We clean solar farms and glass facades with our own crews and pay for every repair ourselves. We need a solar panel cleaning quadcopter that sprays water fed up a hose from our pump trailers.

1. Volume is 150 craft a year. Works cost should not exceed 9,000 euros each, without the battery.
2. It sprays what our trailers deliver: 15 L/min at 100 bar. The ground hose ends in a 3/8 inch quick coupler, and our nozzles have 1/4 inch quick plugs.
3. It carries 2.9 kg of hanging hose.
4. It weighs 22 kg with its battery, so that take-off with the hose stays under our 25 kg licence limit.
5. With the full hose it hovers for 30 minutes on 80% of a charge.
6. It uses our slide-in packs: 52 V, 41 Ah, 9 kg, 156 mm wide, 250 long and 128 high, with a groove along each flank, 4.5 mm deep and 8 to 13 mm above the base. Crews change them by hand.
7. The spray can be set on the ground, by hand, to level, 15 degrees up and 15 degrees down. At each setting the nozzle is at least 300 mm ahead of the propeller discs.
8. In flight it is no more than 2.2 m wide over the propellers.
9. One person, without tools, makes it fit a van space 0.9 m wide, 2.0 m long and 0.9 m high.
10. It works in its own spray and in dust, in air of up to 40 C.
11. A crew can replace a propeller blade or a motor on site with hand tools.
12. The pilot gets a live forward picture and a warning of obstacles ahead, and the craft holds its place to a few centimetres by satellite.

The designer's answer:

**What the jet, the hose and the pack ask**

1. *Lift.* The target is 24.9 kg at take-off, or 61 N a rotor. My mass estimate is higher: 24.6 kg with the pack and 27.5 kg with the hose, which is 270 N, or 67 N a rotor. I size for that.

2. *Recoil.* At 100 bar water leaves at about 141 m/s. 0.25 kg/s × 141 m/s = 35 N, and I design for 50 N. The craft leans about 10 degrees to hold it (50 / 270).

**Rotors that give half an hour**

3. *Propeller size.* I choose 36 inch propellers. Hover at 24.9 kg takes about 2,600 W, and at 27.5 kg about 3,000 W. 52 V × 41 Ah × 0.8 = 1,706 Wh, so about 34 minutes. Hover power rises roughly as the diameter falls, so 30 inch propellers would give about 28 minutes. With the same 98 mm between discs, 42 inch ones would span 2 × 1,067 + 98 = 2,232 mm, which is too wide.

4. *Drive.* A geared motor would be smaller, but it puts gears in the spray. A direct outrunner needs about 2.9 N m in laden hover against 4 N m rated. Its estimated limit is 135 N at 2,700 rpm and 5.8 N m, so four give twice the laden weight. The shaft runs in two sealed stainless 6902 bearings, 34 mm apart between centres.

5. *Blades.* At 1,200 a year, half of each hand, blades justify moulds, and the price rules out carbon ones. They are glass-filled nylon. The 12 mm root blends into the aerofoil, and four lengthwise grooves core the neck so that it moulds soundly. I estimate 26 MPa in the neck at 2,700 rpm. That wet nylon bears this for a blade's life isn't shown: its fatigue and creep must be worked out, and an endurance run passed, before release. Each blade swings on a bush round an M8 bolt, and a bridge holds the bolt's upper end.

**Arms that fold and still stay stiff**

6. *Folding.* Rigid arms leave the craft over 1.1 m wide even with its blades folded. Plug-in arms would leave four loose pieces and their power contacts in the wet. So each arm folds 140 degrees on an upright pin 350 mm from the centre, with its blades laid along it. The folded craft is about 0.75 m wide.

7. *Lock.* At full thrust 123 N net at the hub, 329 mm from the joint, bends it with 40 N m. A draw latch depends on its preload, and a crew can leave it slack. I use an M56 × 2 sleeve that is also a socket: two lands on each half carry the 40 N m as a couple, at most 40 / 0.021 = 1.9 kN. A spring catch in one of 24 notches stops it turning back.

8. *Tubes.* Stiffness decides, not strength. The inner tube is 40 × 32 mm carbon; a 40 × 37 tube has only 45% of its bending stiffness. The outer tube carries less moment and is 40 × 37. I estimate the first bending mode at 36 to 43 Hz, against 32 Hz of rotor speed in laden hover.

**A body hung round the battery**

9. *Frame.* Two aluminium plates, 2 and 1.5 mm thick, hold four root blocks between them. Carbon plate would save about 0.3 kg, but laser-cut aluminium suits the price better. The battery bay hangs below on four posts that share the root bolts. Its rear is open: the pack slides in on two printed rails, and a spring plunger latches behind it.

10. *Landing gear.* Suppose one leg takes all 270 N. On a leg splayed 21 degrees that is 97 N across it, 439 mm below the floor clamp. 42.6 N m / 375 mm³ gives about 115 MPa in the 20 × 17 mm carbon tube. Foam sleeves meet the ground.

**A lance that reaches past the discs**

11. *Length and build.* The discs end 964 mm ahead of the centre. To be 300 mm past them when lowered by 15 degrees, the nozzle, 43 mm below its pivot, must be 1,227 mm ahead of it; the pivot lies 90 mm ahead of the centre. It is at 1,268 mm. A steel water pipe as boom would weigh about 0.8 kg; a 25 × 22 mm carbon boom with a DN6 hose under it weighs about 0.35 kg.

12. *Angle.* A pull-out pin, 64 mm from the pivot, sets the angle. Friction washers hold the lance while the pin is out: an estimated 5.6 N m against 4.2 N m of weight. That takes a friction coefficient of about 0.35, and wet washers may give less. Their grip must be measured wet; if it falls short, the pivot needs a stronger spring. The lowest setting is a 6 degree slot, so a nozzle that touches the ground rides up. The ground hose hangs from its own eye under the floor, so its weight stays off the lance.

**Heat, wet and wires**

13. *Cooling.* Each speed controller lies under a finned aluminium cover in the downwash. I estimate 56 C at its heat spreader in hover, in air of 40 C.

14. *Water.* The hood seals on a foam gasket, and the plate, motor bases, hubs and bearing covers have drains. Water that gets in there can run out again.

15. *Leads.* They run inside the arms and cross each fold in a 13 mm conduit. A clamp in the inner tube keeps the pull off the plugs, and a coil in the outer tube gives slack.

16. *Sensors.* The camera hangs on four soft dampers at the nose. The radar hangs from the fixed cheeks of the lance mount, so it stays level at every spray angle. Two satellite receivers have their antennas on the hood.

**Making 150 a year**

- Laser: flat aluminium plates, brackets and foam seals, with no bends.
- Router: the bay's laminate walls.
- Milling: root blocks, hinges, pods, hubs and clamps. Deep inside corners have a 6.5 mm radius, and most clamps are slit collars with 2 mm slits.
- Turning: shafts, bells, sleeves, pipes and lamp lenses.
- Printing in PA12: rails, lead clamps, line clamps and straps, which need no tools.
- Moulding: blades and hood only. The hood's mould is the hardest to pay back. A thermoformed hood would need its inside screw pads glued in and its arm openings trimmed.
- Bought: carbon tubes cut to length, motor sets, controllers, bearings, hose, couplers, plungers and electronics.

**Order of assembly**

1. Press nuts and standoffs into the plates; fit the hood's posts and gasket.
2. Build the motors, then both halves of each arm, with the leads fed through.
3. Set the inner arms on the lower plate, add the upper plate and bay posts, and bolt through.
4. Add the landing gear and side walls.
5. Hang the lance on the floor, screw the floor on, then add the front wall and camera.
6. Clamp the leads, pin the outer arms on, and plug them into the distribution board.
7. Slide in the battery, close the hood, fit the propellers, and plug the battery in last.

For service, two bolts free a pair of blades, which is replaced as a balanced pair. A motor comes off after its controller's cover, its plug and four screws.

**Check against the brief**

1. Cost: not costed. Parts, assembly and the moulds' share at 150 a year must be priced and summed against the 9,000 euros before release. Aluminium plate, nylon blades, bought tubes, and moulds for nothing but the blades and hood, serve it.
2. Water: hose and couplers are rated for 250 bar; the pipes and elbow at 100 bar, to be tested. A 1.5 mm orifice would pass 1.77 mm² × 141 m/s = 15 L/min only without losses. The nozzle's is 1.7 mm: 2.27 mm² × 141 m/s = 19.2 L/min, so 15 L/min still passes with 22% lost. A flow test must confirm the size before release, since too wide an orifice lowers the pressure. Both coupler sizes met.
3. Hose: 2.9 kg can be lifted with twice the weight in thrust, by estimate; to be tested.
4. Mass: missed. I estimate 24.6 kg against 22, and 27.5 kg at take-off. Under 25 kg it lifts only 0.4 kg of hose. Before release the craft without its pack must come down from 15.6 to 13.0 kg, which may raise the cost; carbon plates give about 0.3 kg of that, and the rest is still to be found.
5. Hover: about 34 minutes by estimate; to be tested.
6. Pack: met, changed by hand. The rails leave 157 mm for its 156, their 4 mm lips run in its 4.5 mm grooves, and its top clears the socket by 7 mm.
7. Spray: three angles met. The nozzle is about 340 mm ahead of the discs at the worst setting, 15 degrees down.
8. Width in flight: met, 1.93 m.
9. Van: met, about 0.75 m wide, 1.72 m long and 0.79 m high, without tools.
10. Spray, dust and 40 C: to be tested.
11. Repair: met with hand tools.
12. Picture, warning and position: equipment fitted; performance to be tested, above all with the lance lowered, when it crosses the radar's view. If that hides obstacles or sets off the warning, the radar must move clear of the lance.

A weak spot that I don't accept yet: in a hard climb the rotors reach 45 Hz and pass the arms' bending mode, so the first craft needs a vibration test. It must be done tied down, before any free flight; if an arm suffers, wider arms, hinges included, must lift the mode clear of 45 Hz, at some mass. The model has neither the lighter craft nor wider arms yet: it still has the craft of 15.6 kg without its pack, and the arms as described above.

Weak spots that I accept: with the lance down, the nozzle clears level ground by only 25 mm. The hood is thicker at its collars and antenna pads and may show sink marks there.

design.py (build123d, millimetres) builds the pieces and their assembly, and ends with product, the parts list, where each made piece names the folder of its shop programs. Its other words: bodies: what moves as one, the first standing still; joins: how the copies of a body hold; joints: a tree, each at 0 in the pose drawn; after: joints that move first; holds_by: the pair that keeps a setting, or hand, or load; stops: copies that meet at the end of a range; couples: gears, screws, belts and cables; cables: drawn only; order: each copy with the way it comes from, and how far; show: about six seconds of the product at work; comes_out: pulls right out; yearly: how many are made in a year; spec: the ratings, loads, sizes and flows of such a product; drives: what moves each axis; tools: tool points with their payload; balances: it walks, flies, swims or balances. Part 1 of 4:

FILE: design.py
"""Hose-fed quadcopter that washes solar panels. The lance points to -y; arms 1 to 4 are left, near, right and far."""

from math import acos, asin, atan2, copysign, cos, degrees, hypot, radians, sin, tan

from build123d import *


UP, DOWN, ALONG, BACK, LEFT, RIGHT = (0, 0, 1), (0, 0, -1), (1, 0, 0), (-1, 0, 0), (0, 1, 0), (0, -1, 0)
ON = (Align.CENTER, Align.CENTER, Align.MIN)
UNDER = (Align.CENTER, Align.CENTER, Align.MAX)
PITCH = {2.5: 0.45, 3: 0.5, 4: 0.7, 5: 0.8, 6: 1, 8: 1.25}
CLEAR = {2.5: 2.7, 3: 3.4, 4: 4.5, 5: 5.5, 6: 6.6, 8: 8.2}
LEAD_IN = 0.5
EDGE_BREAK = 0.3  # on the cut edges of the lower plate and the bay floor, which hands meet
SLIT, EAR, EAR_R = 2, 7, 4.5  # slit collars: the slit, half the width over the ears, the radius at their root
CORNER_R = 6.5  # inside corners of deep milled outlines

# Arms
ARM_ANGLES = (225, 315, 45, 135)
ARM_Z, DIHEDRAL = 632, 2
TUBE_D, TUBE_BORE, TUBE_SEAT = 40, 37, 40.1
# The inner tubes' thick wall puts an arm's first bending mode at 36 Hz or more, about 12% over the rotors' 32 Hz in a fully laden hover
INNER_BORE, TUBE_MODULUS = 32, 110  # GPa along the tube
TUBE_START, FOLD_AT, MOTOR_AT, PUCK_AT = 108, 391, 720, 221
TUBE_DRAIN, BUNG_D, BUNG_T, BUNG_R, BUNG_SLIT = 174, 34, 4, 5, 0.3
ARM_LEADS = {"plus": (4.5, 0), "minus": (4.5, 180), "signal": (3, 270), "puck": (3, 90)}  # diameter, and place round the tube's axis
CONDUIT_D, CONDUIT_GROOVE, CONDUIT_TAIL, IN_CONDUIT = 13, (12, 1.2), 114, {"plus": 2.3, "minus": 2.3, "signal": 3.1}  # the leads' places from its axis
LEAD_CLAMP_D, LEAD_CLAMP_L, LEAD_CLAMP_GAP, LEAD_CLAMP_SCREW = 31.6, 14, 0.6, (10.6, 4)  # the screw's place and seat
GUIDE_D, GUIDE_L, GUIDE_THROAT, GUIDE_R, GUIDE_DRAIN = 36.6, 21, 19, 7, (5, 1)
# The leads' slack: from corner to corner, the advance, the radius (0: in the bundle) and the turn
COIL = [(7, 0, 0), (11, 16, 30), (13, 20, 45), (5, 20, 60), *[(6, 20, 90)] * 6, (5, 20, 60), (13, 16, 45), (11, 0, 30)]

# Centre frame
LOWER_Z, PLATE_T, THIN_T, BRACKET_T, FRAME_H = 606, 2, 1.5, 3, 57
LOWER_TOP = LOWER_Z + PLATE_T
UPPER_Z = LOWER_TOP + FRAME_H
UPPER_TOP = UPPER_Z + THIN_T
BODY_X, BODY_Y, BODY_DIAGONAL, BODY_R = 152, 166, 230, 14
FLANK_Y, FLANK_DEPTH = 45, 6
LOWER_INSET, UPPER_INSET, GASKET_INSETS = -1.5, 4.5, (-1, 3.2)
WING_X, WING_Y = 172, (-66, 20)
BLOCK_AT, BLOCK_L, BLOCK_W, BLOCK_RING_R, BLOCK_CHEEK, BLOCK_END, BLOCK_RAIL = 132.5, 53, 60, 23, 8, 12, 16
BLOCK_BOLT, BLOCK_SPOT = (21.5, 26), (9, 1.5)
BLOCK_AXIS = ARM_Z + BLOCK_AT * tan(radians(DIHEDRAL)) - LOWER_TOP
POST, CANOPY_POST_W = 8, 10
CANOPY_POST_X, CANOPY_POSTS_Y, CANOPY_SCREW_Z = 143.7, (-56, 62), 635  # unevenly spaced, so the canopy screws on one way round only
CANOPY_PAD_Z = CANOPY_SCREW_Z - POST / 2
RADAR_LEAD_Y = 20
GROMMETS, GROMMET_HOLE, GROMMET_BORE = [(0, -148), (122, 0), (-122, 0), (90, RADAR_LEAD_Y)], 12, 3
HOOD_DRAINS, HOOD_DRAIN_D = [(45, 150), (134, 30)], 5  # in each quarter

# Canopy: half sections (y, then x and z of the skirt's top and of two creases, and the deck's height beside the spine)
CANOPY_Z, CANOPY_WALL, CANOPY_DRAFT, GASKET_T, DECK_X = 609.4, 1.9, 1, 2, 58
CANOPY_ROWS = [(-170, (156, 672), (92, 704), (78, 713), 714), (-70, (156, 677), (112, 703), (84, 710), 711), (-10, (156, 680), (119, 708), (98, 722), 736),
               (25, (156, 681), (120, 709), (101, 723), 739), (100, (156, 684), (122, 711), (114, 714), 724), (170, (156, 684), (122, 698), (114, 701), 709)]
# Spine: y, half width, height of its edge and of its crown
SPINE_ROWS = [(-112, 62, 692, 703), (-82, 66, 704, 717), (-52, 67, 719, 731), (-22, 66, 735, 743), (8, 64, 744, 749), (38, 61, 744, 748),
              (68, 60, 738, 743), (98, 60, 732, 736), (128, 59, 725, 729), (158, 55, 716, 720), (188, 48, 704, 708)]
SPINE_Z, SPINE_FLARE = 680, 14
SCOOP_AT, SCOOP, SCOOP_LEAN, SCOOP_FLARE = (82, 32, 729), (17, 23, 3), (-7, 20), 28
GILLS, GILL = [((52, 20, 746.4), (0, 7)), ((73, 13, 732.5), (4, 20))], (11, 2.5, 0.8)  # place and lean of the blind slits ahead of each scoop
COLLAR_W, COLLAR_H, COLLAR_OUT, COLLAR_DEEP, COLLAR_R, ARM_NOTCH = 63, 59, 168, 10, 14, 46
SHUT_OFF = 3  # the lean of the arms' notches and of their seals, where the mould's halves shut on each other
CANOPY_FILLET, FILLET_FROM = 1, 40  # the radius in inside corners, half the wall, and the least bend that gets one
SEAL_W, SEAL_BORE, SEAL_RISE, SEAL_FOOT, SEAL_T = 48, 38.6, 0.6, 29, 10
STUB_SEATS, STUB_D, STUB_H, STUB_PAD, STUB_STUD, STUB_ROOF = [(0, -146, 719), (0, 134, 733)], 25, 55, 33, 6, 3
STUB_PAD_H, STUB_FLARE = 14, 1.4
CORD, GLAND = 1.5, (2.1, 1.15)  # O-rings: their section, and their grooves' width and depth
STUB_RING = 12

# Battery bay
FLOOR_Z, WALL_TOP, WALL_T = 428, 565, 2
FLOOR_TOP = FLOOR_Z + PLATE_T
# The posts hang on root bolts
BAY_POST = tuple((BLOCK_AT + BLOCK_BOLT[0] + s * BLOCK_BOLT[1]) * cos(radians(45)) for s in (-1, 1))
BAY_X, BAY_Y = (v + POST / 2 for v in BAY_POST)
WALL_H = WALL_TOP - FLOOR_TOP
END_SCREWS_Z, SIDE_SCREWS_Z = (18, 119), (25, 126)
SLOT_W, SLOT_ANGLE, SLOT_PITCH = 8, -40, 24
SLOT_ROWS = [(12, 14, 6), (34, 33, 0), (61, 33, 0), (88, 33, 0), (112, 18, -6)]  # height, length, shift
LEG_NOTCH = (34, 22)
FLOOR_WING, WING_WINDOW = (145, 77), (121, 32, 100)  # the window's place and size
FLOOR_GROMMET, FLOOR_GROMMET_HOLE = (87.5, RADAR_LEAD_Y), 9
CLIP_REACH, CLIP_W, CLIP_T, WALL_CLIP_Z = 8, 8, 0.8, 88  # the clips on the radar's lead
BAR_L, BARS_Y, BAR_SCREW_X, BAR_WALL_X = 120, (-BAY_POST[1], -20), 55, 11  # the floor's cross bars
BUFFER, BUFFER_Z = (12, 7), 127
BATTERY, BATTERY_NOSE, BATTERY_GROOVE, BATTERY_GRIP = (156, 250, 128), 6, (4.5, 8, 13), (110, 36, 14, 55)  # groove: depth, from, to; grip: width, reach, bar, height
RAIL_H, RAIL_WALL, RAIL_LEDGE, RAIL_LIP, RAIL_PLAY, RAIL_FLARE = 21, 2, 11, (4, 8.5, 11.5), 0.5, (116, 140, 6)  # lip: depth, from, to; flare: from, to, width
RAIL_SCREWS_Y, LATCH, LATCH_THREAD, LATCH_PIN, LATCH_STROKE = (-118, -40, 40, 106), (-62, 128.3), (12, 1.5, 22), 6, 9
APRON, PIPE_NOTCH, ANCHOR = (84, 143), (11, 112), (-32, 112)

# Landing gear
TRACK, SKID_Z, SKID_L, LEG_Y, SPLAY = 320, 20, 494, 64, 21
LEG_D, LEG_BORE, LEG_SEAT, LEG_L, LEG_FOOT = 20, 17, 20.05, 600, 12.5
FOAM_D, FOAM_BORE, FOAM_L = 40, 19.4, 152
TEE_R, TEE_L, TEE_H, TEE_NECK, TEE_RIDGE, TEE_PINCHES = 12.25, 38, 46, 14, 21, [(-15.7, 17), (15.7, 17), (15.7, 40)]
CLAMP_H, CLAMP_R, CLAMP_FOOT, CLAMP_EAR, CLAMP_PINCHES, CLAMP_SCREWS = 18, 13, (-47, 5, 9), 21, [(17.5, 4.5), (17.5, 13.5)], [(-42, 0), (-31, 0)]
SOCKET_L, SOCKET_NECK, SOCKET_R, SOCKET_EAR, SOCKET_PINCH = 50, 24, 13, 20, (43, -16.5)
SOCKET_FLANGE, SOCKET_SCREWS = (-14, 24, 4), [(x, y) for x in (-7, 8) for y in (-19, 19)]
SOCKET_SAW, SOCKET_SAW_PATH = 40, [(75, -25.5), (38, -25.5)]
SOCKET_STOP = (LOWER_Z - SKID_Z) / cos(radians(SPLAY)) - LEG_FOOT - LEG_L

# Arm fold, measured from the faces that meet when the arm is straight
FOLD_ANGLE, PIN_X, PIN_Y, PIN_D = 140, -41, -39, 6
INNER_L, INNER_D, INNER_SEAT, BARREL_D, BARREL_L, BARREL_BORE = 108, 45, 53, 53, 58, 48.5
LOCK_THREAD, LOCK_PITCH, LOCK_THREAD_X, LOCK_TRAVEL = 56, 2, (-7, -17), 24  # M56 x 2
HARD_COAT = 0.025  # half of it grows outward, so it closes a bore by as much
# The spigot: the sleeve's bores at its mouth, over the joint and on the tail, and the play of the lands in them before coating
MOUTH_BORE, JOINT_BORE, SLEEVE_BORE, LAND_PLAY = 57, 53, 44.6, 0.1
LAND_X, NOSE_STEP_D, NOSE_FLAT = (-20, -28), 57.6, -23.5
LUG_R, LUG_Z, SHOULDER_Y, SHOULDER_R = 10, 24, 27, 6
PIN_SHOULDER, PIN_HEAD, PIN_FLAT, NUT_WELL = 12, (16, 2), 6, (14, 7)
INNER_SCREWS_X = (-97, -68)
OUTER_L, OUTER_FLOOR, COLLAR_T, OUTER_SCREW_X = 40, 2, 8, 10.5
OUTER_D, COLLAR_D = SLEEVE_BORE - LAND_PLAY, JOINT_BORE - LAND_PLAY
OUTER_LEAD_IN, TONGUE_Z, EYE_R, TONGUE_NECK, NECK_Y, BUSH_D, BUSH_FLANGE = 0.8, 11, 9.5, -28, -19, 8, 0.9
FORK = (-TONGUE_Z - BUSH_FLANGE, TONGUE_Z + BUSH_FLANGE + 0.2)
SLEEVE_D, SLEEVE_FROM, SLEEVE_RIM = 63, -27, (66, 5)
SLEEVE_THREAD, JOINT_FROM, SLEEVE_RING, RING_X, LIP_RELIEF = (-19, -8), -5, 44, 14, (59, (17, 35))
FLUTES, FLUTE_D, FLUTE_DEPTH, FLUTE_FROM = 12, 20, 0.7, -14
NOTCHES, NOTCH_W, NOTCH_DEPTH = 24, 5, 3
CATCH_R, CATCH_ANGLE, CATCH_THREAD, CATCH_PIN, CATCH_BITE, CATCH_STROKE = 31.5, 144, (6, 25), 4, 2.6, 4

# Pod, measured from where the motor's axis meets the arm's
POD_FROM, POD_TO, POD_R, POD_TUBE_END, POD_ROOM, POD_HOLLOW = -45, 52, 22.5, 20, 34, (38.5, 42)
DECK_Z, DECK_Y, POD_WING, POD_RAIL, WING_GAP = 23, 11, (26, 35, 4), (24, 5), (14, 17.5, 14.5)
KEEL_Y, KEEL_STEPS, POD_PINCH = 8, [(-45, 28, -32), (-37, 22, -38)], [(-27, -28.6), (10, -28.6)]
POD_SIDE_X, SCALLOPS_X, SCALLOP, KEEL_GROOVE = (-33, 11), (-22, 0, 22), (12, 2.4), (-34.5, 2.5, 2.5)
LEAD_X, LEAD_SLOT, PLATE_DRAIN = -88, (22, 12), 4
# The lamp lead's slack, a loose turn that lets its plug come out of the pod: each corner's place, radius and angle
LAMP_SLACK = [(-66, 0, 0), *[(-50 + 16 * k, 14, 90 * k) for k in range(5)], (32, 0, 0)]
MOTOR_BOLTS = [(x, y) for x in (-20, 20) for y in (-30, 30)]
BASE_Z = DECK_Z + PLATE_T
COVER_FROM, COVER_TO, COVER_Y, COVER_TOP, COVER_EAVE, COVER_NOSE = -173, -54, 23, 55, 7, 9
COVER_PAD, COVER_PAD_R, COVER_PAD_BEVEL = (-162, -126, 13, 58), 5, 1
COVER_LUG, LUG_T, LUG_ROOT_R = (27, 32), 3, 2.2
STRAP_X, LUG_X, ESC_SCREWS = -163, -68, [(-121.5, 14), (-84.5, -14)]
COVER_WALL, COVER_SEAM = 1.5, (46, 1, 0.5)  # the seam's place, width and depth
FIN_GAPS, FIN_FIRST, FIN_PITCH, FIN_GAP, FIN_FOOT = 16, -122, 4.2, 3, 45
COVER_CEILING, COVER_STEPS = 43, [(0, 47), (6, 53), (10, 56.5)]  # over the capacitors: each step's inset and height
SPREADER, GAP_PAD, GAP_PAD_SQUEEZE = (-125, -81, 16), 1.5, 0.3
LEAD_NOTCH_Y, LEAD_NOTCH_Z = 15, 39
LAMP_SCREW_R, LAMP_BOARD_D, LAMP_NOTCH, BOARD_T, LENS_STEP, LENS_RECESS = 19.75, 39.5, 3, 1.6, 10, 1.4
LENS = [(0, 15), (4.5, 15), (5.5, 14.2), (9, 14.2), (10, 13.4), (13.6, 13.4), (17, LENS_STEP), (22, LENS_STEP), (23, 9), (23, 0),
        (LAMP_BOARD_D / 2 + 0.2, 0), (LAMP_BOARD_D / 2 + 0.2, LENS_RECESS), (16, LENS_RECESS), (16, 7), (11, 11.5), (0, 11.5)]

# Motor
MOTOR_D, RIM_T, RIM_TOP, BASE_FLOOR, NOTCH_FLOOR = 106, 1.2, 45.5, 27.5, 29
BOSS_D, BOSS_TOP, STEM_D, STEM_TOP, STEM_FOOT_D, STEM_LIP = 8, 36, 34, 75, 36, 25
DRAINS, DRAIN_D = [(0, 35), (0, -35), (-35, 0), (35, 0)], 25
STATOR_Z, STATOR_H, STATOR_D, SLOTS, POLES = 51, 16, 96, 36, 42
RING_Z, RING_H, RING_D = 49, 20, 103
BEARING_BORE, BEARING_D, BEARING_W, BEARINGS_Z = 15, 28, 7, (32, 66)  # 6902, stainless and sealed on both sides (2RS)
BEARING_SEAT, JOURNAL_D, JOURNAL_RELIEF = BEARING_D + 0.01, BEARING_BORE + 0.005, BEARING_BORE - 0.2  # H7 and k5: only the rings that turn are tight
SEAT_TOP = BEARINGS_Z[1] + BEARING_W
BELL_Z, ROOF_Z, BELL_TOP, SHAFT_SEAT, PILOT_D = 46.5, 78, 85, 18, 22
BELL = [(SHAFT_SEAT / 2 + LEAD_IN, BELL_TOP), (SHAFT_SEAT / 2, BELL_TOP - LEAD_IN), (SHAFT_SEAT / 2, ROOF_Z), (51, ROOF_Z), (51, RING_Z + RING_H),
        (RING_D / 2 + 0.025, RING_Z + RING_H), (RING_D / 2 + 0.025, BELL_Z + LEAD_IN), (RING_D / 2 + LEAD_IN, BELL_Z), (MOTOR_D / 2, BELL_Z),
        (MOTOR_D / 2, 79), (52, 79.8), (24, BELL_TOP)]
VENTS, VENT_Z, VENT_H, VENT_SAW, VENT_AT = 12, 74, 3, 25, 58
ROOF_ROOMS, ROOF_BOSS = [(42, 80), (33, 81.6)], 23  # radius and height of the steps under the roof
SHAFT_END, SHAFT_BORE, SHAFT_PRESS, CLIP_GROOVE = 28.5, 11, 0.04, (14.3, 1.1)  # DIN 471 15 x 1

# Propeller, 36 x 19 inch
ROTOR_ANGLES = (75, -17, 63, -17)
PIVOT_R, ROOT_R, ROOT_T, WASHER_T, SPRING_GAP, BLADE_BUSH_D = 40, 14.5, 12, 1, 0.7, 12
HUB_PLATE, HUB_BLOCK, BRIDGE_T, BRIDGE_HOLE, BRIDGE_POCKET = 10, 24.5, 7, 12, (54, 24, 5)
HUB_SCREWS, HUB_SEAT, HUB_POCKET, HUB_DRAIN = [(x, y) for x in (-16, 16) for y in (-8.5, 8.5)], 9.5, (45, 25.5), (4, 4.8)
BLADE_Z = BELL_TOP + HUB_PLATE + WASHER_T + ROOT_T / 2
BRIDGE_Z = BLADE_Z + ROOT_T / 2 + WASHER_T + SPRING_GAP
BLADE_FOLD = round(degrees(atan2(ROOT_R, HUB_BLOCK - PIVOT_R) - asin(ROOT_R / hypot(ROOT_R, PIVOT_R - HUB_BLOCK))), 1)
# Blade stations: from the pivot, leading edge, trailing edge, pitch angle, thickness, camber, thickness at the edges; the first is the root's own section
BLADE_ROWS = [(17, ROOT_R, -ROOT_R, 0, ROOT_T, 0, ROOT_T), (33, 15, -17, 5, 10, 0, 5), (49, 18, -26, 15, 8, 1, 1.6), (65, 21, -36, 20, 6.4, 2, 1), (97, 24, -44, 22, 4.8, 3, 0.9),
              (145, 24, -43, 20, 4.4, 3, 0.9), (209, 21, -36, 17, 4, 2.6, 0.9), (273, 18, -29, 14, 3.5, 2, 0.9), (337, 13, -22, 11.5, 2.8, 1.4, 0.9),
              (385, 8, -18, 10, 2.3, 0.9, 0.9), (401, 3, -17, 9.7, 2, 0.6, 0.9), (417, -7, -16, 9.5, 1.6, 0.2, 0.9)]
BLADE_STEP, ROOT_WALL, ROOT_WEB, ROOT_DRAFT = 16, 2.6, 4, 1
# The grooves under the neck: place across the blade, and the start and end of the floor (from the pivot, height)
NECK_GROOVES, NECK_GROOVE_W = [(9.6, (12.4, 2.6), (84, 2.4)), (3.2, (15.4, 2.6), (96, 0.8)), (-3.2, (15.4, 2.2), (92, -1.4)), (-9.6, (12.4, 1.6), (76, -4.4))], 2.6

# Lance, measured from its pivot
PIVOT_Y, PIVOT_Z, LANCE_TILT, LANCE_STOP, LANCE_GIVE = -90, 408, 15, 15.3, 6  # the stops lie just past the outer settings
LANCE_D, LANCE_BORE, LANCE_SEAT, LANCE_Z, LINE_D, LINE_BORE, LINE_Z = 25, 22, 25.1, -19, 12, 6, -43
LANCE_TIP, LANCE_JOINT, LANCE_END, LINE_CLAMPS_Y = -1227, -483, 40, (-1210, -822, -233)
COUPLER_Y, FRONT_NUT_Y, REAR_NUT_Y, INLET_Y = -1222, -1146, 73, 272
HOSE_THREAD, COUPLER_THREAD, LINE_PITCH, LINE_GRIP = 12, 14, 1.5, 8  # M12 x 1.5 at the hose and the elbow, M14 x 1.5 at the quick couplers
HOSE_NUT, FERRULE, CONE_D, CONE_ANGLE = (14, 15), (15, 22), 8.1, 24  # DN6 hose ends on cones to ISO 8434-1, 6L
LANCE_ROOT_W, LANCE_ROOT_Y, LANCE_ROOT_Z, PIVOT_BOSS, NUT_BAY = 30, (-12, 70), (-34, -4), 12, (44, 86, -26)  # the nut's bay: from, to, roof
LOBE_W, LOBE_Z, LOBE_END, LOBE_TOP = 20, -57, 114, -34
INDEX_PIN, STOP_PIN, STOP_PIN_D, PIPE_SCREWS_Y = (62, -17), (49, -19), 6, (93, 107)
RADAR, RADAR_Y, RADAR_TOP, RADAR_SCREWS, HANGER_W = (70, 16, 96), 134, -90, (21.5, -100), 19
HANGER_TOP, HANGER_SCREWS_Z, TAIL_BOTTOM, TAIL_WINDOW = -52, (-57, -67), -72, ((96, -39), (108, -50), 14)
CHEEK_T, CHEEK_GAP, CHEEK_SCREWS_Y = 6, 1.6, [y - PIVOT_Y for y in BARS_Y]
CHEEK = [(-42, FLOOR_Z - PIVOT_Z), (76, FLOOR_Z - PIVOT_Z), (80, -8), (RADAR_Y, HANGER_TOP), (RADAR_Y, TAIL_BOTTOM), (116, TAIL_BOTTOM), (76, -42), (38, -42), (-10, -14), (-42, 9)]
CHEEK_X = LANCE_ROOT_W / 2 + CHEEK_GAP
COUPLING_L, COUPLING_R, COUPLING_EARS, COUPLING_TOP, COUPLING_PINCH, COUPLING_LUG = 68, 15, (9, 21), 22, 18.5, (5, 19)
LINE_CLAMP_W, LINE_CLAMP_EAR, LINE_CLAMP_SCREWS = 14, 5, (17, -15.25, -34)
ELBOW_R, ELBOW_REACH, ELBOW_DROP = 9.5, 18, 17

# Sensors and electronics
CAMERA_Y, CAMERA_DAMPERS, BRACKET_Y, BRACKET_W = -226, 19, (-262, -138), 62
BRACKET_SCREWS = [(x, y) for x in (-23, 23) for y in (-145, -157)]
DAMPER, DAMPER_D, DAMPER_END, DAMPER_WALL = 11, 18, 8, 0.8
PUCK_D, PUCK_Z, PUCK_H, MAST_Z, MAST_D, MAST_HEAD, MAST_PAD, PUCK_EARS = 68, 53, 17, 29, 9, 20, (15, 7), (27, 5)
MAST_SEAT, PUCK_KEY, PUCK_PEG = 24.5, (7, 3), (-10, 6.5)  # the key's and the peg's place and diameter
LINK_X, LINK, LINK_SCREWS_Y = 161, (9, 22, 150), 15
PDB_SIZE, PDB_CORNER, PDB_Z, PDB_SCREWS, ARM_SOCKET_AT = 120, 66, LOWER_Z + 8, [(54, 0), (-54, 0), (0, -54), (0, 54)], 51
TERMINALS, TERMINAL_PITCH, XT60_PITCH, XT60_PIN = [(-14, 38), (14, 38)], 13.5, 7.2, 2.7
CONTROLLER, CONTROLLER_DAMPERS = (50, 76, 20), [(x, y) for x in (-18, 18) for y in (-30, 30)]
RECEIVER, RECEIVERS_Y, RECEIVER_HOLES, STANDOFF_H = (50, 36), (-92, 92), [(x, y) for x in (-21, 21) for y in (-14, 14)], 6
RADIO, RADIO_X, RADIO_SCREWS_Y = (34, 58, 16), 108, 22
HATCH, HATCH_R, TRAY, TRAY_SCREWS = 140, 14, (168, 76), (77, 30)
SOCKET_Y, SOCKET_NECK_SIZE, SOCKET_EARS = 132, (26, 16), 21


# Helpers

def cross(x, y):
    """The four places at plus and minus x and y."""
    return [(a * x, b * y) for a in (-1, 1) for b in (-1, 1)]


def polar(r, angle):
    return r * cos(radians(angle)), r * sin(radians(angle))


def plain(points, along, d, depth):
    """Drilled holes that start at the points."""
    return [{"at": p, "along": along, "d": d, "depth": depth} for p in points]


def tapped(points, along, m, length, pitch=None):
    """Tapped holes, drilled three pitches past the thread."""
    fine, pitch = {"pitch": pitch} if pitch else {}, pitch or PITCH[m]
    return [{"at": p, "along": along, "d": round(m - pitch, 2), "depth": round(length + 3 * pitch, 2), "tap": m, "tap_depth": length, **fine} for p in points]


def pinch(points, m=3, ear=EAR):
    """Across a slit in the XZ plane, at each (x, z): a clearance hole in the ear at -Y, a thread in the other."""
    return plain([(x, -ear, z) for x, z in points], LEFT, CLEAR[m], ear - SLIT / 4) + tapped([(x, ear, z) for x, z in points], RIGHT, m, ear + 0.5)


def drill(holes):
    """Cuts the holes out of the part that is being built."""
    for hole in holes:
        with Locations(Plane(hole["at"], z_dir=hole["along"])):
            Cylinder(hole["d"] / 2, hole["depth"], align=ON, mode=Mode.SUBTRACT)
            if "tap" in hole:
                Cylinder(hole["tap"] / 2, hole["tap_depth"], align=ON, mode=Mode.SUBTRACT)


def seat(at, along, d, depth):
    """Cuts a bore with a lead-in at its mouth."""
    with Locations(Plane(at, z_dir=along)):
        Cylinder(d / 2, depth, align=ON, mode=Mode.SUBTRACT)
        Cone(d / 2 + LEAD_IN, d / 2, LEAD_IN, align=ON, mode=Mode.SUBTRACT)


def span(x0, x1, y0, y1, radius=0, mode=Mode.ADD):
    """A rectangle between its limits, in the sketch that is being built."""
    with Locations(((x0 + x1) / 2, (y0 + y1) / 2)):
        if radius:
            RectangleRounded(abs(x1 - x0), abs(y1 - y0), radius, mode=mode)
        else:
            Rectangle(abs(x1 - x0), abs(y1 - y0), mode=mode)


def block(x0, x1, y0, y1, z0, z1, mode=Mode.ADD):
    """A box between its limits, in the part that is being built."""
    with Locations(((x0 + x1) / 2, (y0 + y1) / 2, (z0 + z1) / 2)):
        Box(abs(x1 - x0), abs(y1 - y0), abs(z1 - z0), mode=mode)


def outline(points, mode=Mode.ADD):
    """A polygon through the points, whichever way round they run."""
    area = sum(a[0] * b[1] - b[0] * a[1] for a, b in zip(points, [*points[1:], points[0]]))
    Polygon(*(points if area > 0 else points[::-1]), align=None, mode=mode)


def round_holes(points, d):
    with Locations(*points):
        Circle(d / 2, mode=Mode.SUBTRACT)


def inside_corners(sketch):
    """The corners of the sketch's outline that point into it."""
    face, probes = sketch.face(), [Vector(*polar(0.2, 10 * k + 3)) for k in range(36)]
    return [v for v in face.outer_wire().vertices() if sum(face.is_inside(Vector(v) + p) for p in probes) > 19]


def sharp_edges(part, sense):
    """The edges above the part's foot where it bends sharply: its ridges (sense 1) or its valleys (-1)."""
    sides, found, foot = {}, [], part.bounding_box().min.Z
    for face in part.faces():
        for edge in face.edges():
            sides.setdefault(edge, []).append(face.normal_at(edge @ 0.5))
    for edge, (a, *others) in sides.items():
        if others and (edge @ 0.5).Z > foot + 1 and a.get_angle(others[0]) > FILLET_FROM:
            if part.is_inside(edge @ 0.5 + (a - others[0]).normalized() * 0.05) == (sense < 0):
                found.append(edge)
    return found


def archway(width, foot):
    """A round top on sides that lean out to the foot."""
    x, y = polar(width / 2, SHUT_OFF)
    spread = x + (y + foot) * tan(radians(SHUT_OFF))
    with BuildSketch(mode=Mode.PRIVATE) as section:
        with BuildLine():
            Polyline((-x, y), (-spread, -foot), (spread, -foot), (x, y))
            ThreePointArc((x, y), (0, width / 2), (-x, y))
        make_face()
    return section.sketch


def turned(profile):
    """A piece of revolution about Z, from its half section (r, z)."""
    with BuildPart() as piece:
        with BuildSketch(Plane.XZ):
            outline(profile)
        revolve(axis=Axis.Z)
    return piece.part


def ring(d, bore, length, z=0):
    return turned([(bore / 2, z), (d / 2, z), (d / 2, z + length), (bore / 2, z + length)])


def o_ring(bore):
    return Torus((bore + CORD) / 2, CORD / 2, mode=Mode.PRIVATE)


def leg_x(z):
    """How far out a leg's axis lies at that height."""
    return TRACK - (z - SKID_Z) * tan(radians(SPLAY))


# Centre frame

def body_outline(inset):
    """The canopy's plan: an octagon with recessed flanks."""
    quarter = [(BODY_X - FLANK_DEPTH, FLANK_Y - FLANK_DEPTH), (BODY_X, FLANK_Y), (BODY_X, BODY_DIAGONAL - BODY_X), (BODY_DIAGONAL - BODY_Y, BODY_Y)]
    half = quarter + [(-x, y) for x, y in quarter[::-1]]
    with BuildSketch() as plan:
        outline(half + [(-x, -y) for x, y in half])
        fillet([v for v in plan.vertices() if abs(v.Y) > FLANK_Y + 1], BODY_R)
        if inset:
            offset(amount=-inset, kind=Kind.INTERSECTION)
    return plan.sketch


def rim_outline(inset):
    """The plan of the canopy's rim, with the collars round the arms."""
    with BuildSketch() as plan:
        add(body_outline(inset))
        with PolarLocations(COLLAR_OUT - inset, len(ARM_ANGLES), min(ARM_ANGLES)):
            RectangleRounded(2 * COLLAR_DEEP, COLLAR_W - 2 * inset, 1, align=(Align.MAX, Align.CENTER))
    return plan.sketch


ROOT_BOLTS = [tuple(Vector(BLOCK_AT + x, y).rotate(Axis.Z, a))[:2] for a in ARM_ANGLES for x, y in cross(*BLOCK_BOLT)]
ROOT_NUTS = [(x, y) for x, y in ROOT_BOLTS if abs(y) < BAY_POST[1] - 1]
SOCKET_NUTS = [(s * (leg_x(LOWER_Z) + x), s * (leg + y)) for s in (1, -1) for leg in (-LEG_Y, LEG_Y) for x, y in SOCKET_SCREWS]
CANOPY_POSTS = [(s * CANOPY_POST_X, y) for s in (1, -1) for y in CANOPY_POSTS_Y]
RECEIVER_POSTS = [(x, at + y) for at in RECEIVERS_Y for x, y in RECEIVER_HOLES]
CLINCH_HOLE = {3: 4.2, 4: 5.4}


def make_lower_plate():
    """Eight open holes just inside the gasket drain the hood whichever way it leans, and vent the barometer."""
    with BuildPart() as plate:
        with BuildSketch():
            add(rim_outline(LOWER_INSET))
            span(-WING_X, WING_X, *WING_Y, 6)
            with Locations(*[(s * (LINK_X + 2), y) for s in (-1, 1) for y in (-55, -42, -29)]):
                SlotOverall(13, 6, rotation=60, mode=Mode.SUBTRACT)
            for s in (-1, 1):
                with Locations((s * LINK_X, 0)):
                    RectangleRounded(LINK[0] + 0.6, LINK[1] + 0.6, 2, mode=Mode.SUBTRACT)
            round_holes(cross(LINK_X, LINK_SCREWS_Y), CLEAR[3])
            round_holes([bolt for bolt in ROOT_BOLTS if bolt not in ROOT_NUTS] + CANOPY_POSTS, CLEAR[4])
            round_holes(ROOT_NUTS + SOCKET_NUTS, CLINCH_HOLE[4])
            round_holes([hole for drain in HOOD_DRAINS for hole in cross(*drain)], HOOD_DRAIN_D)
            round_holes(PDB_SCREWS + BRACKET_SCREWS, CLINCH_HOLE[3])
            round_holes(GROMMETS, GROMMET_HOLE)
            with Locations((0, SOCKET_Y)):
                RectangleRounded(SOCKET_NECK_SIZE[0] + 0.6, SOCKET_NECK_SIZE[1] + 0.6, 2, mode=Mode.SUBTRACT)
            round_holes([(-SOCKET_EARS, SOCKET_Y), (SOCKET_EARS, SOCKET_Y)], CLEAR[3])
        extrude(amount=PLATE_T)
    return plate.part


def make_upper_plate():
    with BuildPart() as plate:
        with BuildSketch():
            add(body_outline(UPPER_INSET))
            round_holes(ROOT_BOLTS + CANOPY_POSTS, CLEAR[4])
            round_holes(cross(RADIO_X, RADIO_SCREWS_Y), CLEAR[3])
            round_holes(RECEIVER_POSTS + cross(*TRAY_SCREWS), CLINCH_HOLE[3])
            RectangleRounded(HATCH, HATCH, HATCH_R, mode=Mode.SUBTRACT)
            for s in (-1, 1):
                span(-48, 48, s * 118, s * 150, 10, Mode.SUBTRACT)
                span(s * 92, s * 130, -14, 14, 10, Mode.SUBTRACT)
            round_holes(cross(*polar(BLOCK_AT, 45)), 28)
        extrude(amount=THIN_T)
    return plate.part


def make_controller_tray():
    """Bridges the hatch; with it off, the distribution board lifts out."""
    with BuildPart() as tray:
        with BuildSketch():
            RectangleRounded(*TRAY, 6)
            round_holes(CONTROLLER_DAMPERS + cross(*TRAY_SCREWS), CLEAR[3])
            with GridLocations(50, 0, 3, 1):
                RectangleRounded(40, 48, 10, mode=Mode.SUBTRACT)
        extrude(amount=THIN_T)
    return tray.part


SEAL_AT = BLOCK_AT + BLOCK_L / 2
SEAL_AXIS = ARM_Z + (SEAL_AT + SEAL_T / 2) * tan(radians(DIHEDRAL))


def make_arm_seal():
    """Self-adhesive, so that the canopy can't drag it off the root block. Its hole sits high: the thicker foot, on the gasket, is squeezed as much as the rest."""
    with BuildPart() as seal:
        with BuildSketch():
            add(archway(SEAL_W, SEAL_FOOT))
            with Locations((0, SEAL_RISE)):
                Ellipse(SEAL_BORE / 2, SEAL_BORE / 2 - SEAL_RISE, mode=Mode.SUBTRACT)
        extrude(amount=SEAL_T)
    return seal.part


def make_tube_bung():
    """Grips an arm's leads clear of the bore's edges and keeps water back. The leads go in sideways, by slits that close in the tube."""
    with BuildPart() as bung:
        with BuildSketch():
            Circle(BUNG_D / 2)
            for d, angle in ARM_LEADS.values():
                with PolarLocations(BUNG_R, 1, angle):
                    Circle(d / 2, mode=Mode.SUBTRACT)
                    Rectangle(BUNG_D / 2, BUNG_SLIT, align=(Align.MIN, Align.CENTER), mode=Mode.SUBTRACT)
        extrude(amount=BUNG_T)
    return bung.part


def make_gasket():
    with BuildPart() as gasket:
        with BuildSketch():
            add(rim_outline(GASKET_INSETS[0]))
            add(rim_outline(GASKET_INSETS[1]), mode=Mode.SUBTRACT)
        extrude(amount=GASKET_T)
    return gasket.part


BLOCK_HOLES = plain([(x, y, FRAME_H) for x, y in cross(*BLOCK_BOLT)], DOWN, CLEAR[4], FRAME_H / 2 + 1) + plain([(x, y, 0) for x, y in cross(*BLOCK_BOLT)], UP, CLEAR[4], FRAME_H / 2 + 1)
BLOCK_BORE = Plane((0, 0, BLOCK_AXIS), x_dir=LEFT, z_dir=(cos(radians(DIHEDRAL)), 0, sin(radians(DIHEDRAL))))
BLOCK_ON_ARM = BLOCK_AT / cos(radians(DIHEDRAL))
BLOCK_MOUTH = (BLOCK_L / 2, 0, BLOCK_AXIS + BLOCK_L / 2 * tan(radians(DIHEDRAL)))
BLOCK_KEY = plain([(0, -BLOCK_W / 2, BLOCK_AXIS)], LEFT, *BLOCK_SPOT) + tapped([(0, BLOCK_SPOT[1] - BLOCK_W / 2, BLOCK_AXIS)], LEFT, 4, 11.5)


def make_root_block():
    """Two slit rings on a rail, bored at the arm's rise; the bolts through both plates draw them shut. A lip stops the tube, and a screw through the rail clocks it."""
    with BuildPart() as root:
        with BuildSketch(Plane.YZ) as section:
            with Locations((0, BLOCK_AXIS)):
                Circle(BLOCK_RING_R)
            for s in (-1, 1):
                span(s * BLOCK_W / 2, s * (BLOCK_W / 2 - BLOCK_CHEEK), 0, FRAME_H)
            fillet(inside_corners(section), CORNER_R)
        extrude(amount=BLOCK_L / 2, both=True)
        with BuildSketch(Plane.XZ):
            for s in (-1, 1):
                span(BLOCK_END - BLOCK_L / 2, BLOCK_L / 2 - BLOCK_END, BLOCK_AXIS + s * BLOCK_RAIL / 2, BLOCK_AXIS + s * FRAME_H, CORNER_R)
        extrude(amount=BLOCK_W, both=True, mode=Mode.SUBTRACT)
        lip = BLOCK_BORE.offset(TUBE_START - BLOCK_ON_ARM)
        drill(plain([lip.origin], lip.z_dir, TUBE_SEAT, BLOCK_L) + plain([lip.origin], -lip.z_dir, TUBE_BORE, BLOCK_END))
        with Locations(Plane(BLOCK_MOUTH, z_dir=BACK)):
            Cone(TUBE_SEAT / 2 + LEAD_IN, TUBE_SEAT / 2 - LEAD_IN, 2 * LEAD_IN, align=ON, mode=Mode.SUBTRACT)
        block(-BLOCK_L, BLOCK_L, 0, BLOCK_W, BLOCK_AXIS - SLIT / 2, BLOCK_AXIS + SLIT / 2, Mode.SUBTRACT)
        drill(BLOCK_HOLES + BLOCK_KEY)
    return root.part


def post_ends(length, top):
    return tapped([(0, 0, 0)], UP, 4, 10) + tapped([(0, 0, length)], DOWN, 4, top)


CANOPY_POST_HOLES = post_ends(FRAME_H, 10) + tapped([(CANOPY_POST_W / 2, 0, CANOPY_SCREW_Z - LOWER_TOP)], BACK, 3, CANOPY_POST_W + 1)
BAY_POST_L = LOWER_Z - FLOOR_TOP
BAY_POST_HOLES = post_ends(BAY_POST_L, 12) + tapped([(0, POST / 2, z) for z in END_SCREWS_Z], RIGHT, 3, POST + 1) + tapped([(POST / 2, 0, z) for z in SIDE_SCREWS_Z], BACK, 3, POST + 1)


def make_canopy_post():
    """Its outer face leans in at the top, with the draft of the canopy's pad."""
    knee = CANOPY_PAD_Z - LOWER_TOP
    with BuildPart() as post:
        with BuildSketch(Plane.XZ):
            half, lean = CANOPY_POST_W / 2, (FRAME_H - knee) * tan(radians(CANOPY_DRAFT))
            outline([(-half, 0), (half, 0), (half, knee), (half - lean, FRAME_H), (-half, FRAME_H)])
        extrude(amount=POST / 2, both=True)
        drill(CANOPY_POST_HOLES)
    return post.part


def make_bay_post():
    with BuildPart() as post:
        Box(POST, POST, BAY_POST_L, align=ON)
        drill(BAY_POST_HOLES)
    return post.part


NOTCH_AXIS = ARM_Z + COLLAR_OUT * tan(radians(DIHEDRAL)) - CANOPY_Z + 8


def collar_face(angle, inset):
    """The drafted face of the collar round an arm; its origin lies 8 under the rim."""
    return Plane(Rot(0, 0, angle + 90) * Pos(0, inset - COLLAR_OUT, CANOPY_Z - 8) * Rot(90 - CANOPY_DRAFT, 0, 0))


def canopy_body(wall):
    """The canopy's skin as a solid or, with a wall, the room inside it. Where the wall has an inside corner, it is rounded."""
    foot = CANOPY_Z - 5 * bool(wall)
    with BuildPart() as skin:
        for y, *creases, deck in CANOPY_ROWS:
            half = [(creases[0][0], foot), (creases[0][0], creases[0][1] - 1.3 * wall), *[(x - 0.6 * wall, z - wall) for x, z in creases[1:]], (DECK_X, deck - 1.1 * wall)]
            with BuildSketch(Plane.XZ.offset(-y)):
                outline(half + [(-x, z) for x, z in half[::-1]])
        loft(ruled=True)
        for y, half_width, edge, crown in SPINE_ROWS:
            x, drop = half_width - 0.9 * wall, 1.15 * wall
            with BuildSketch(Plane.XZ.offset(-y)):
                with BuildLine():
                    arch = ThreePointArc((x, edge - drop), (0, crown - drop), (-x, edge - drop))
                    Polyline(arch @ 1, (-x - SPINE_FLARE, SPINE_Z), (x + SPINE_FLARE, SPINE_Z), arch @ 0)
                make_face()
        loft()
        with BuildSketch(Plane.XY.offset(foot - 1)) as plan:
            add(body_outline(wall))
            fillet([v for v in plan.vertices() if abs(v.Y) < FLANK_Y - FLANK_DEPTH / 2], CANOPY_FILLET + wall)
        extrude(amount=160, taper=CANOPY_DRAFT, mode=Mode.INTERSECT)
        for a in ARM_ANGLES:
            with BuildSketch(collar_face(a, wall)) as collar:
                Trapezoid(COLLAR_W - 2 * wall, COLLAR_H + 8 - wall, 90 - CANOPY_DRAFT, align=(Align.CENTER, Align.MIN))
                fillet(collar.vertices().group_by(Axis.Y)[-1], COLLAR_R - wall)
            extrude(amount=-COLLAR_DEEP)
        split(bisect_by=Plane.XY.offset(foot), keep=Keep.TOP)
        for s in (-1, 1):
            with BuildSketch(Plane(Location((s * SCOOP_AT[0], *SCOOP_AT[1:]), (SCOOP_LEAN[0], s * SCOOP_LEAN[1], 0))).offset(-SCOOP[2] - wall)):
                Rectangle(SCOOP[0] + 1.2 * wall, SCOOP[1] + 1.2 * wall)
            extrude(amount=2 * SCOOP[2] + wall, taper=-SCOOP_FLARE, mode=Mode.SUBTRACT)
        for x, y, z in STUB_SEATS:
            with Locations((x, y, z - STUB_ROOF * bool(wall))):
                Cone(STUB_PAD / 2 - wall + STUB_FLARE, STUB_PAD / 2 - wall, STUB_PAD_H, align=UNDER)
        fillet(sharp_edges(skin.part, 1 if wall else -1), CANOPY_FILLET)
        if not wall:
            for face in [Plane(Location((s * x, y, z), (tip, s * lean, 0))) for s in (-1, 1) for (x, y, z), (tip, lean) in GILLS]:
                with BuildSketch(face.offset(-GILL[2])):
                    Rectangle(*GILL[:2])
                extrude(amount=3 * GILL[2], taper=-SCOOP_FLARE, mode=Mode.SUBTRACT)
            for at in STUB_SEATS:  # the grooves of the antennas' O-rings
                with BuildSketch(Plane(at).offset(-GLAND[1])):
                    Circle((STUB_RING + CORD + GLAND[0]) / 2)
                    Circle((STUB_RING + CORD - GLAND[0]) / 2, mode=Mode.SUBTRACT)
                extrude(amount=2 * GLAND[1], taper=-2 * CANOPY_DRAFT, mode=Mode.SUBTRACT)
    return skin.part


def arm_notch(angle):
    """The notch round an arm, run on through the collar's face."""
    with BuildPart() as notch:
        with BuildSketch(collar_face(angle, 2 * CANOPY_WALL)):
            with Locations((0, NOTCH_AXIS)):
                add(archway(ARM_NOTCH, NOTCH_AXIS))
        extrude(amount=COLLAR_DEEP)
    return notch.part


def canopy_hollow():
    """What the core leaves free: the room less the screws' pads, the arms' notches, and the antennas' holes."""
    room, notches = canopy_body(CANOPY_WALL), [arm_notch(a) for a in ARM_ANGLES]
    with BuildPart() as hollow:
        add(room)
        for x, y in CANOPY_POSTS:  # the pads are drafted and run up into the shoulder
            with BuildSketch(Plane((x + copysign((CANOPY_POST_W + POST) / 2, x), y, CANOPY_PAD_Z))):
                Rectangle(POST, POST)
            extrude(amount=CANOPY_ROWS[-1][-1] - CANOPY_PAD_Z, taper=-CANOPY_DRAFT, mode=Mode.SUBTRACT)
        add(notches)
        with Locations(*STUB_SEATS):
            Cylinder(STUB_STUD / 2 + 0.25, 4 * STUB_ROOF)
    return hollow.part


CANOPY_SIDE = BODY_X - (CANOPY_SCREW_Z - CANOPY_Z) * tan(radians(CANOPY_DRAFT))
CANOPY_HOLES = [hole for s in (-1, 1) for hole in plain([(s * BODY_X, y, CANOPY_SCREW_Z) for y in CANOPY_POSTS_Y], (-s, 0, 0), CLEAR[3], 5)]


def make_canopy():
    outside, hollow = canopy_body(0), canopy_hollow()
    with BuildPart() as canopy:
        add(outside)
        add(hollow, mode=Mode.SUBTRACT)
        drill(CANOPY_HOLES)
    return canopy.part


# Battery bay

CLAMP_BOLTS = [(s * (leg_x(FLOOR_TOP) + x), s * (leg + y)) for s in (1, -1) for leg in (-LEG_Y, LEG_Y) for x, y in CLAMP_SCREWS]
CHEEK_BOLTS = [(s * (CHEEK_X + CHEEK_T / 2), y) for y in BARS_Y for s in (1, -1)]
BAR_SCREWS = [(s * BAR_SCREW_X, y) for y in BARS_Y for s in (1, -1)]
RAIL_X = BATTERY[0] / 2 + RAIL_PLAY
RAIL_SCREWS = [(s * (RAIL_X - RAIL_LEDGE / 2), y) for s in (1, -1) for y in RAIL_SCREWS_Y]


def make_bay_floor():
    """The notch at its rear lets the tail pipe rise when the lance is lowered."""
    with BuildPart() as floor:
        with BuildSketch() as plan:
            RectangleRounded(2 * (BAY_X + WALL_T), 2 * (BAY_Y + WALL_T), 2)
            RectangleRounded(2 * FLOOR_WING[0], 2 * FLOOR_WING[1], 6)
            fillet(inside_corners(plan), 12)
            span(-APRON[0], APRON[0], 0, APRON[1], 6)
            span(-PIPE_NOTCH[0], PIPE_NOTCH[0], PIPE_NOTCH[1], 2 * APRON[1], 8, Mode.SUBTRACT)
            round_holes(cross(*BAY_POST) + CLAMP_BOLTS, CLEAR[4])
            round_holes(CHEEK_BOLTS + BAR_SCREWS + RAIL_SCREWS, CLEAR[3])
            round_holes([ANCHOR], CLEAR[6])
            round_holes([LATCH], LATCH_THREAD[0] + 0.3)
            round_holes([FLOOR_GROMMET], FLOOR_GROMMET_HOLE)
            with GridLocations(2 * WING_WINDOW[0], 0, 2, 1):
                RectangleRounded(*WING_WINDOW[1:], 8, mode=Mode.SUBTRACT)
            for x0, x1, y0, y1 in ((-62, -28, -116, -34), (-12, 12, -116, -34), (28, 62, -116, -34), (-62, 62, -4, 88)):
                span(x0, x1, y0, y1, 10, Mode.SUBTRACT)
        extrude(amount=PLATE_T)
    return floor.part


BAR_HOLES = (plain([(x, 0, POST) for x, _ in CHEEK_BOLTS[:2]], DOWN, CLEAR[3], POST + 1) + tapped([(x, 0, 0) for x, _ in BAR_SCREWS[:2]], UP, 3, POST + 1)
             + tapped([(s * BAR_WALL_X, -POST / 2, POST / 2) for s in (-1, 1)], LEFT, 3, POST + 1))

def make_floor_bar():
    """Two of them take the lance's moment from the ends of the cheeks across the floor; the front one hangs on the wall."""
    with BuildPart() as bar:
        Box(BAR_L, POST, POST, align=ON)
        drill(BAR_HOLES)
    return bar.part


RAIL_TOP, RAIL_FRONT = RAIL_H + RAIL_LIP[2], -BATTERY[1] / 2 - 4
LATCH_NUT, LATCH_SEAT = (18, 6), 12  # ISO 4035 M12 x 1.5


def battery_rail(side):
    start, end, flare = RAIL_FLARE
    inner, outer = RAIL_X - RAIL_LEDGE, RAIL_X + RAIL_WALL
    with BuildPart() as rail:
        with BuildSketch():
            outline([(side * x, y) for x, y in ((inner, RAIL_FRONT), (outer, RAIL_FRONT), (outer, start), (outer + flare, end), (inner, end))])
        extrude(amount=RAIL_TOP)
        for z0, z1, lip in ((0, RAIL_LIP[1], 0), (RAIL_LIP[1], RAIL_LIP[2], RAIL_LIP[0])):
            with BuildSketch(Plane.XY.offset(RAIL_H + z0)):
                stop = -BATTERY[1] / 2
                outline([(side * x, y) for x, y in ((0, stop), (RAIL_X - lip, stop), (RAIL_X - lip, start - 4 * lip), (RAIL_X + flare, end), (0, end))])
            extrude(amount=z1 - z0, mode=Mode.SUBTRACT)
        for y0, y1 in zip(RAIL_SCREWS_Y, RAIL_SCREWS_Y[1:]):
            block(0, side * RAIL_X, y0 + 4, y1 - 4, 0, RAIL_H - RAIL_WALL - 1, Mode.SUBTRACT)
        block(0, side * RAIL_X, RAIL_SCREWS_Y[-1] + 4, end - 2 * RAIL_WALL, 0, RAIL_H - RAIL_WALL - 1, Mode.SUBTRACT)
        if side * LATCH[0] > 0:
            block(LATCH[0] - side * 13, side * RAIL_X, RAIL_SCREWS_Y[-1] + 4, end, 0, LATCH_SEAT + LATCH_NUT[1] - 2)
            with BuildSketch(Plane((*LATCH, LATCH_SEAT))):
                RegularPolygon(LATCH_NUT[0] / 2 + 0.2, 6, major_radius=False)
            extrude(amount=RAIL_H - LATCH_SEAT, mode=Mode.SUBTRACT)
            drill(plain([(*LATCH, 0)], UP, LATCH_THREAD[0] + 0.3, RAIL_H))
        drill(plain([(x, y, 0) for x, y in RAIL_SCREWS if side * x > 0], UP, 2.3, 13))
    return rail.part


def make_right_battery_rail():
    return battery_rail(1)


def make_left_battery_rail():
    """Its boss holds the latch's nut."""
    return battery_rail(-1)


def wall_slots(half_width, keep_off):
    """Middle and length of each slanted slot of a bay wall; the fields to keep off are a middle and two half sizes each."""
    count = int((half_width - 22) // SLOT_PITCH)
    slots = [(k * SLOT_PITCH + shift, z, length) for z, length, shift in SLOT_ROWS for k in range(-count, count + 1)]
    return [(x, z, length) for x, z, length in slots if all(abs(x - at) > wide or abs(z - height) > high for at, height, wide, high in keep_off)]


SIDE_WALL_HALF = BAY_Y - 0.2
END_WALL_HOLES = [(s * BAY_POST[0], z) for s in (-1, 1) for z in END_SCREWS_Z] + [(s * BAR_WALL_X, POST / 2) for s in (-1, 1)]
END_WALL_SOLID = [(0, 0, 2 * BAR_WALL_X, 2 * POST)]
SIDE_WALL_SOLID = [(s * LEG_Y, WALL_H, LEG_NOTCH[0] / 2 + 10, LEG_NOTCH[1] + 16) for s in (-1, 1)]
SIDE_WALL_HOLES = [(s * BAY_POST[1], z) for s in (-1, 1) for z in SIDE_SCREWS_Z]
WALL_CLIP = (RADAR_LEAD_Y - CLIP_REACH, WALL_CLIP_Z)


def bay_wall(half_width, holes, solid, notches=()):
    with BuildPart() as wall:
        with BuildSketch():
            span(-half_width, half_width, 0, WALL_H, 2)
            for x in notches:
                span(x - LEG_NOTCH[0] / 2, x + LEG_NOTCH[0] / 2, WALL_H - LEG_NOTCH[1], 2 * WALL_H, 6, Mode.SUBTRACT)
            for x, z, length in wall_slots(half_width, solid):
                with Locations((x, z)):
                    SlotOverall(length, SLOT_W, rotation=SLOT_ANGLE, mode=Mode.SUBTRACT)
            round_holes(holes, CLEAR[3])
        extrude(amount=WALL_T)
    return wall.part


def make_end_wall():
    """The bay's front; its rear is open for the battery."""
    return bay_wall(BAY_X + WALL_T, [*END_WALL_HOLES, (0, BUFFER_Z)], END_WALL_SOLID)


def make_side_wall():
    return bay_wall(SIDE_WALL_HALF, [*SIDE_WALL_HOLES, WALL_CLIP], SIDE_WALL_SOLID, (-LEG_Y, LEG_Y))


# Landing gear

def on_leg(s, n):
    """A leg socket's (x, z), from the distance down the leg and the distance outward from its axis."""
    return s * sin(radians(SPLAY)) + n * cos(radians(SPLAY)), n * sin(radians(SPLAY)) - s * cos(radians(SPLAY))


def across_leg(s):
    x, z = on_leg(s, 0)
    return Plane((x, 0, z), x_dir=(cos(radians(SPLAY)), 0, sin(radians(SPLAY))), z_dir=(-sin(radians(SPLAY)), 0, cos(radians(SPLAY))))


def collar_section(radius, ear_to):
    """A slit collar's outline: round, with its ears along X."""
    with BuildSketch() as section:
        Circle(radius)
        span(0, ear_to, -EAR, EAR)
        fillet(inside_corners(section), EAR_R)
    return section.sketch


SOCKET_HOLES = plain([(x, y, 0) for x, y in SOCKET_SCREWS], DOWN, CLEAR[4], SOCKET_FLANGE[2] + 1) + pinch([on_leg(*SOCKET_PINCH)])


def make_leg_socket():
    inner, half_width, thick = SOCKET_FLANGE
    outer = (SOCKET_R + thick * sin(radians(SPLAY))) / cos(radians(SPLAY))
    with BuildPart() as socket:
        with BuildSketch(Plane.XZ):
            outline([(inner, 0), (outer, 0), (outer, -thick), on_leg(SOCKET_NECK, SOCKET_R), on_leg(SOCKET_NECK, -SOCKET_EAR), (inner, -thick)])
        extrude(amount=SOCKET_R, both=True)
        block(inner, outer, -half_width, half_width, -thick, 0)
        extrude(across_leg(SOCKET_L) * collar_section(SOCKET_R - 0.25, -SOCKET_EAR), amount=SOCKET_L - SOCKET_NECK)
        mouth = across_leg(SOCKET_L)
        seat(mouth.origin, mouth.z_dir, LEG_SEAT, SOCKET_L - SOCKET_STOP)
        drill(plain([mouth.origin], mouth.z_dir, LEG_D - 2, SOCKET_L + 6))
        with BuildSketch(Plane.XZ):
            a, b = (Vector(on_leg(*p)) for p in SOCKET_SAW_PATH)
            SlotCenterPoint((a + b) / 2, a, SOCKET_SAW)
        extrude(amount=SLIT / 2, both=True, mode=Mode.SUBTRACT)
        drill(SOCKET_HOLES)
    return socket.part


CLAMP_HOLES = tapped([(x, y, 0) for x, y in CLAMP_SCREWS], UP, 4, CLAMP_FOOT[2] + 1.5) + pinch(CLAMP_PINCHES)


def make_floor_clamp():
    """Slit on its outboard side. It slides on the leg until its foot is screwed to the floor, and is pinched last."""
    lean, (toe, half_width, high) = CLAMP_H * tan(radians(SPLAY)), CLAMP_FOOT
    with BuildPart() as clamp:
        with BuildSketch() as plan:
            with Locations((-lean / 2, 0)):
                SlotCenterToCenter(8.5, 2 * CLAMP_R)
            span(0, CLAMP_EAR, -EAR, EAR, 1.5)
            span(toe, -lean, -half_width, half_width, 3)
            fillet(inside_corners(plan), EAR_R)
        extrude(amount=CLAMP_H)
        block(toe, CLAMP_SCREWS[1][0] + 5, -CLAMP_R, CLAMP_R, high, CLAMP_H, Mode.SUBTRACT)
        with Locations(Rot(0, -SPLAY, 0)):
            Cylinder(LEG_SEAT / 2, 4 * CLAMP_H, mode=Mode.SUBTRACT)
        block(0, CLAMP_EAR, -SLIT / 2, SLIT / 2, 0, CLAMP_H, Mode.SUBTRACT)
        drill(CLAMP_HOLES)
    return clamp.part


TEE_HOLES = pinch(TEE_PINCHES)


def make_skid_tee():
    """The skid runs along X, the leg along Z. It wraps round under the skid and is slit from above, so nothing hangs below the barrel and the foam takes the landing."""
    with BuildPart() as tee:
        with BuildSketch(Plane.YZ) as section:
            Circle(TEE_R)
            span(-EAR, EAR, 0, TEE_RIDGE)
            fillet(inside_corners(section), EAR_R)
        extrude(amount=TEE_L / 2, both=True)
        block(-TEE_NECK, TEE_NECK, -TEE_R, TEE_R, 0, TEE_NECK)
        with BuildSketch(Plane.XY.offset(TEE_NECK)):
            add(collar_section(TEE_R - 0.25, -TEE_L / 2))
        extrude(amount=TEE_RIDGE - TEE_NECK)
        extrude(Plane.XY.offset(TEE_NECK) * collar_section(TEE_R - 0.25, TEE_L / 2), amount=TEE_H - TEE_NECK)
        for s in (-1, 1):
            seat((s * TEE_L / 2, 0, 0), (-s, 0, 0), LEG_SEAT, TEE_L)
        seat((0, 0, TEE_H), DOWN, LEG_SEAT, TEE_H - LEG_FOOT)
        block(-TEE_L, TEE_L, -SLIT / 2, SLIT / 2, 0, TEE_H, Mode.SUBTRACT)
        drill(TEE_HOLES)
    return tee.part


def make_skid_sleeve():
    return ring(FOAM_D, FOAM_BORE, FOAM_L)


# Arm fold; the arm runs along X

LUG_FRONT, LAND_R = PIN_X + LUG_R, (MOUTH_BORE - LAND_PLAY) / 2
NOSE_TIP = [(COLLAR_D / 2 - LEAD_IN, 0), (COLLAR_D / 2, -LEAD_IN), (COLLAR_D / 2, LOCK_THREAD_X[0]), (LOCK_THREAD / 2, LOCK_THREAD_X[0] - 1.5)]
NOSE_RELIEF = [(LOCK_THREAD / 2, LOCK_THREAD_X[1]), (COLLAR_D / 2, LOCK_THREAD_X[1]), (COLLAR_D / 2, LAND_X[0])]
NOSE_ROOT = [(LOCK_THREAD / 2, LAND_X[0]), (LAND_R, LAND_X[0] - LEAD_IN), (LAND_R, LAND_X[1]), (NOSE_STEP_D / 2, LAND_X[1])]
INNER_SCREWS = [((x, 0, s * INNER_D / 2), (0, 0, -s)) for x in INNER_SCREWS_X for s in (1, -1)]
INNER_HOLES = [hole for at, along in INNER_SCREWS for hole in tapped([at], along, 3, 6)]
PIN_TOP, PIN_HOLE = LUG_Z - PIN_HEAD[1] - 0.5, round(PIN_D + HARD_COAT, 2)
PIN_BORES = plain([(PIN_X, PIN_Y, LUG_Z)], DOWN, PIN_SHOULDER + 0.1, LUG_Z) + plain([(PIN_X, PIN_Y, -LUG_Z)], UP, *NUT_WELL)
CATCH_AT = (-BARREL_L, *polar(CATCH_R, CATCH_ANGLE))
CATCH_HOLES = tapped([CATCH_AT], ALONG, CATCH_THREAD[0], CATCH_THREAD[1] + 1.5)


def inner_hinge(nose):
    """The inner hinge, with that half section (r, x) from the tip of its nose to the step at the lugs."""
    with BuildPart() as hinge:
        with BuildSketch(Plane.YZ.offset(-BARREL_L)) as section:
            span(PIN_Y - LUG_R, SHOULDER_Y, -LUG_Z, LUG_Z)
            fillet(section.vertices().group_by(Axis.X)[-1], SHOULDER_R)
            Circle(BARREL_D / 2)
            fillet(inside_corners(section), LUG_R)
        extrude(amount=BARREL_L + LUG_FRONT)
        fillet(hinge.edges().filter_by(Axis.Z).group_by(Axis.Y)[0].sort_by(Axis.X)[-1], LUG_R)
        with BuildSketch(Plane.XY):
            outline([(LUG_FRONT, 0), (0, 0), *[(x, r) for r, x in nose], (LUG_FRONT, NOSE_STEP_D / 2)])
            span(-INNER_L, -BARREL_L, 0, INNER_D / 2)
        revolve(axis=Axis.X)
        seat((-INNER_L, 0, 0), ALONG, TUBE_SEAT, INNER_SEAT)
        seat((0, 0, 0), BACK, BARREL_BORE, LUG_R - PIN_X)
        seat((PIN_X - LUG_R, 0, 0), BACK, TUBE_BORE, INNER_L)
        block(PIN_X - LUG_R, 0, PIN_Y - LUG_R, 0, *FORK, Mode.SUBTRACT)
        block(LUG_FRONT, 0, PIN_Y, NOSE_FLAT, -LUG_Z, LUG_Z, Mode.SUBTRACT)
        block(-BARREL_L, 0, PIN_Y - LUG_R, PIN_Y + PIN_FLAT + 0.1, PIN_TOP, LUG_Z, Mode.SUBTRACT)
        drill(plain([(PIN_X, PIN_Y, 0)], DOWN, PIN_HOLE, LUG_Z) + PIN_BORES + INNER_HOLES + CATCH_HOLES)
    return hinge.part
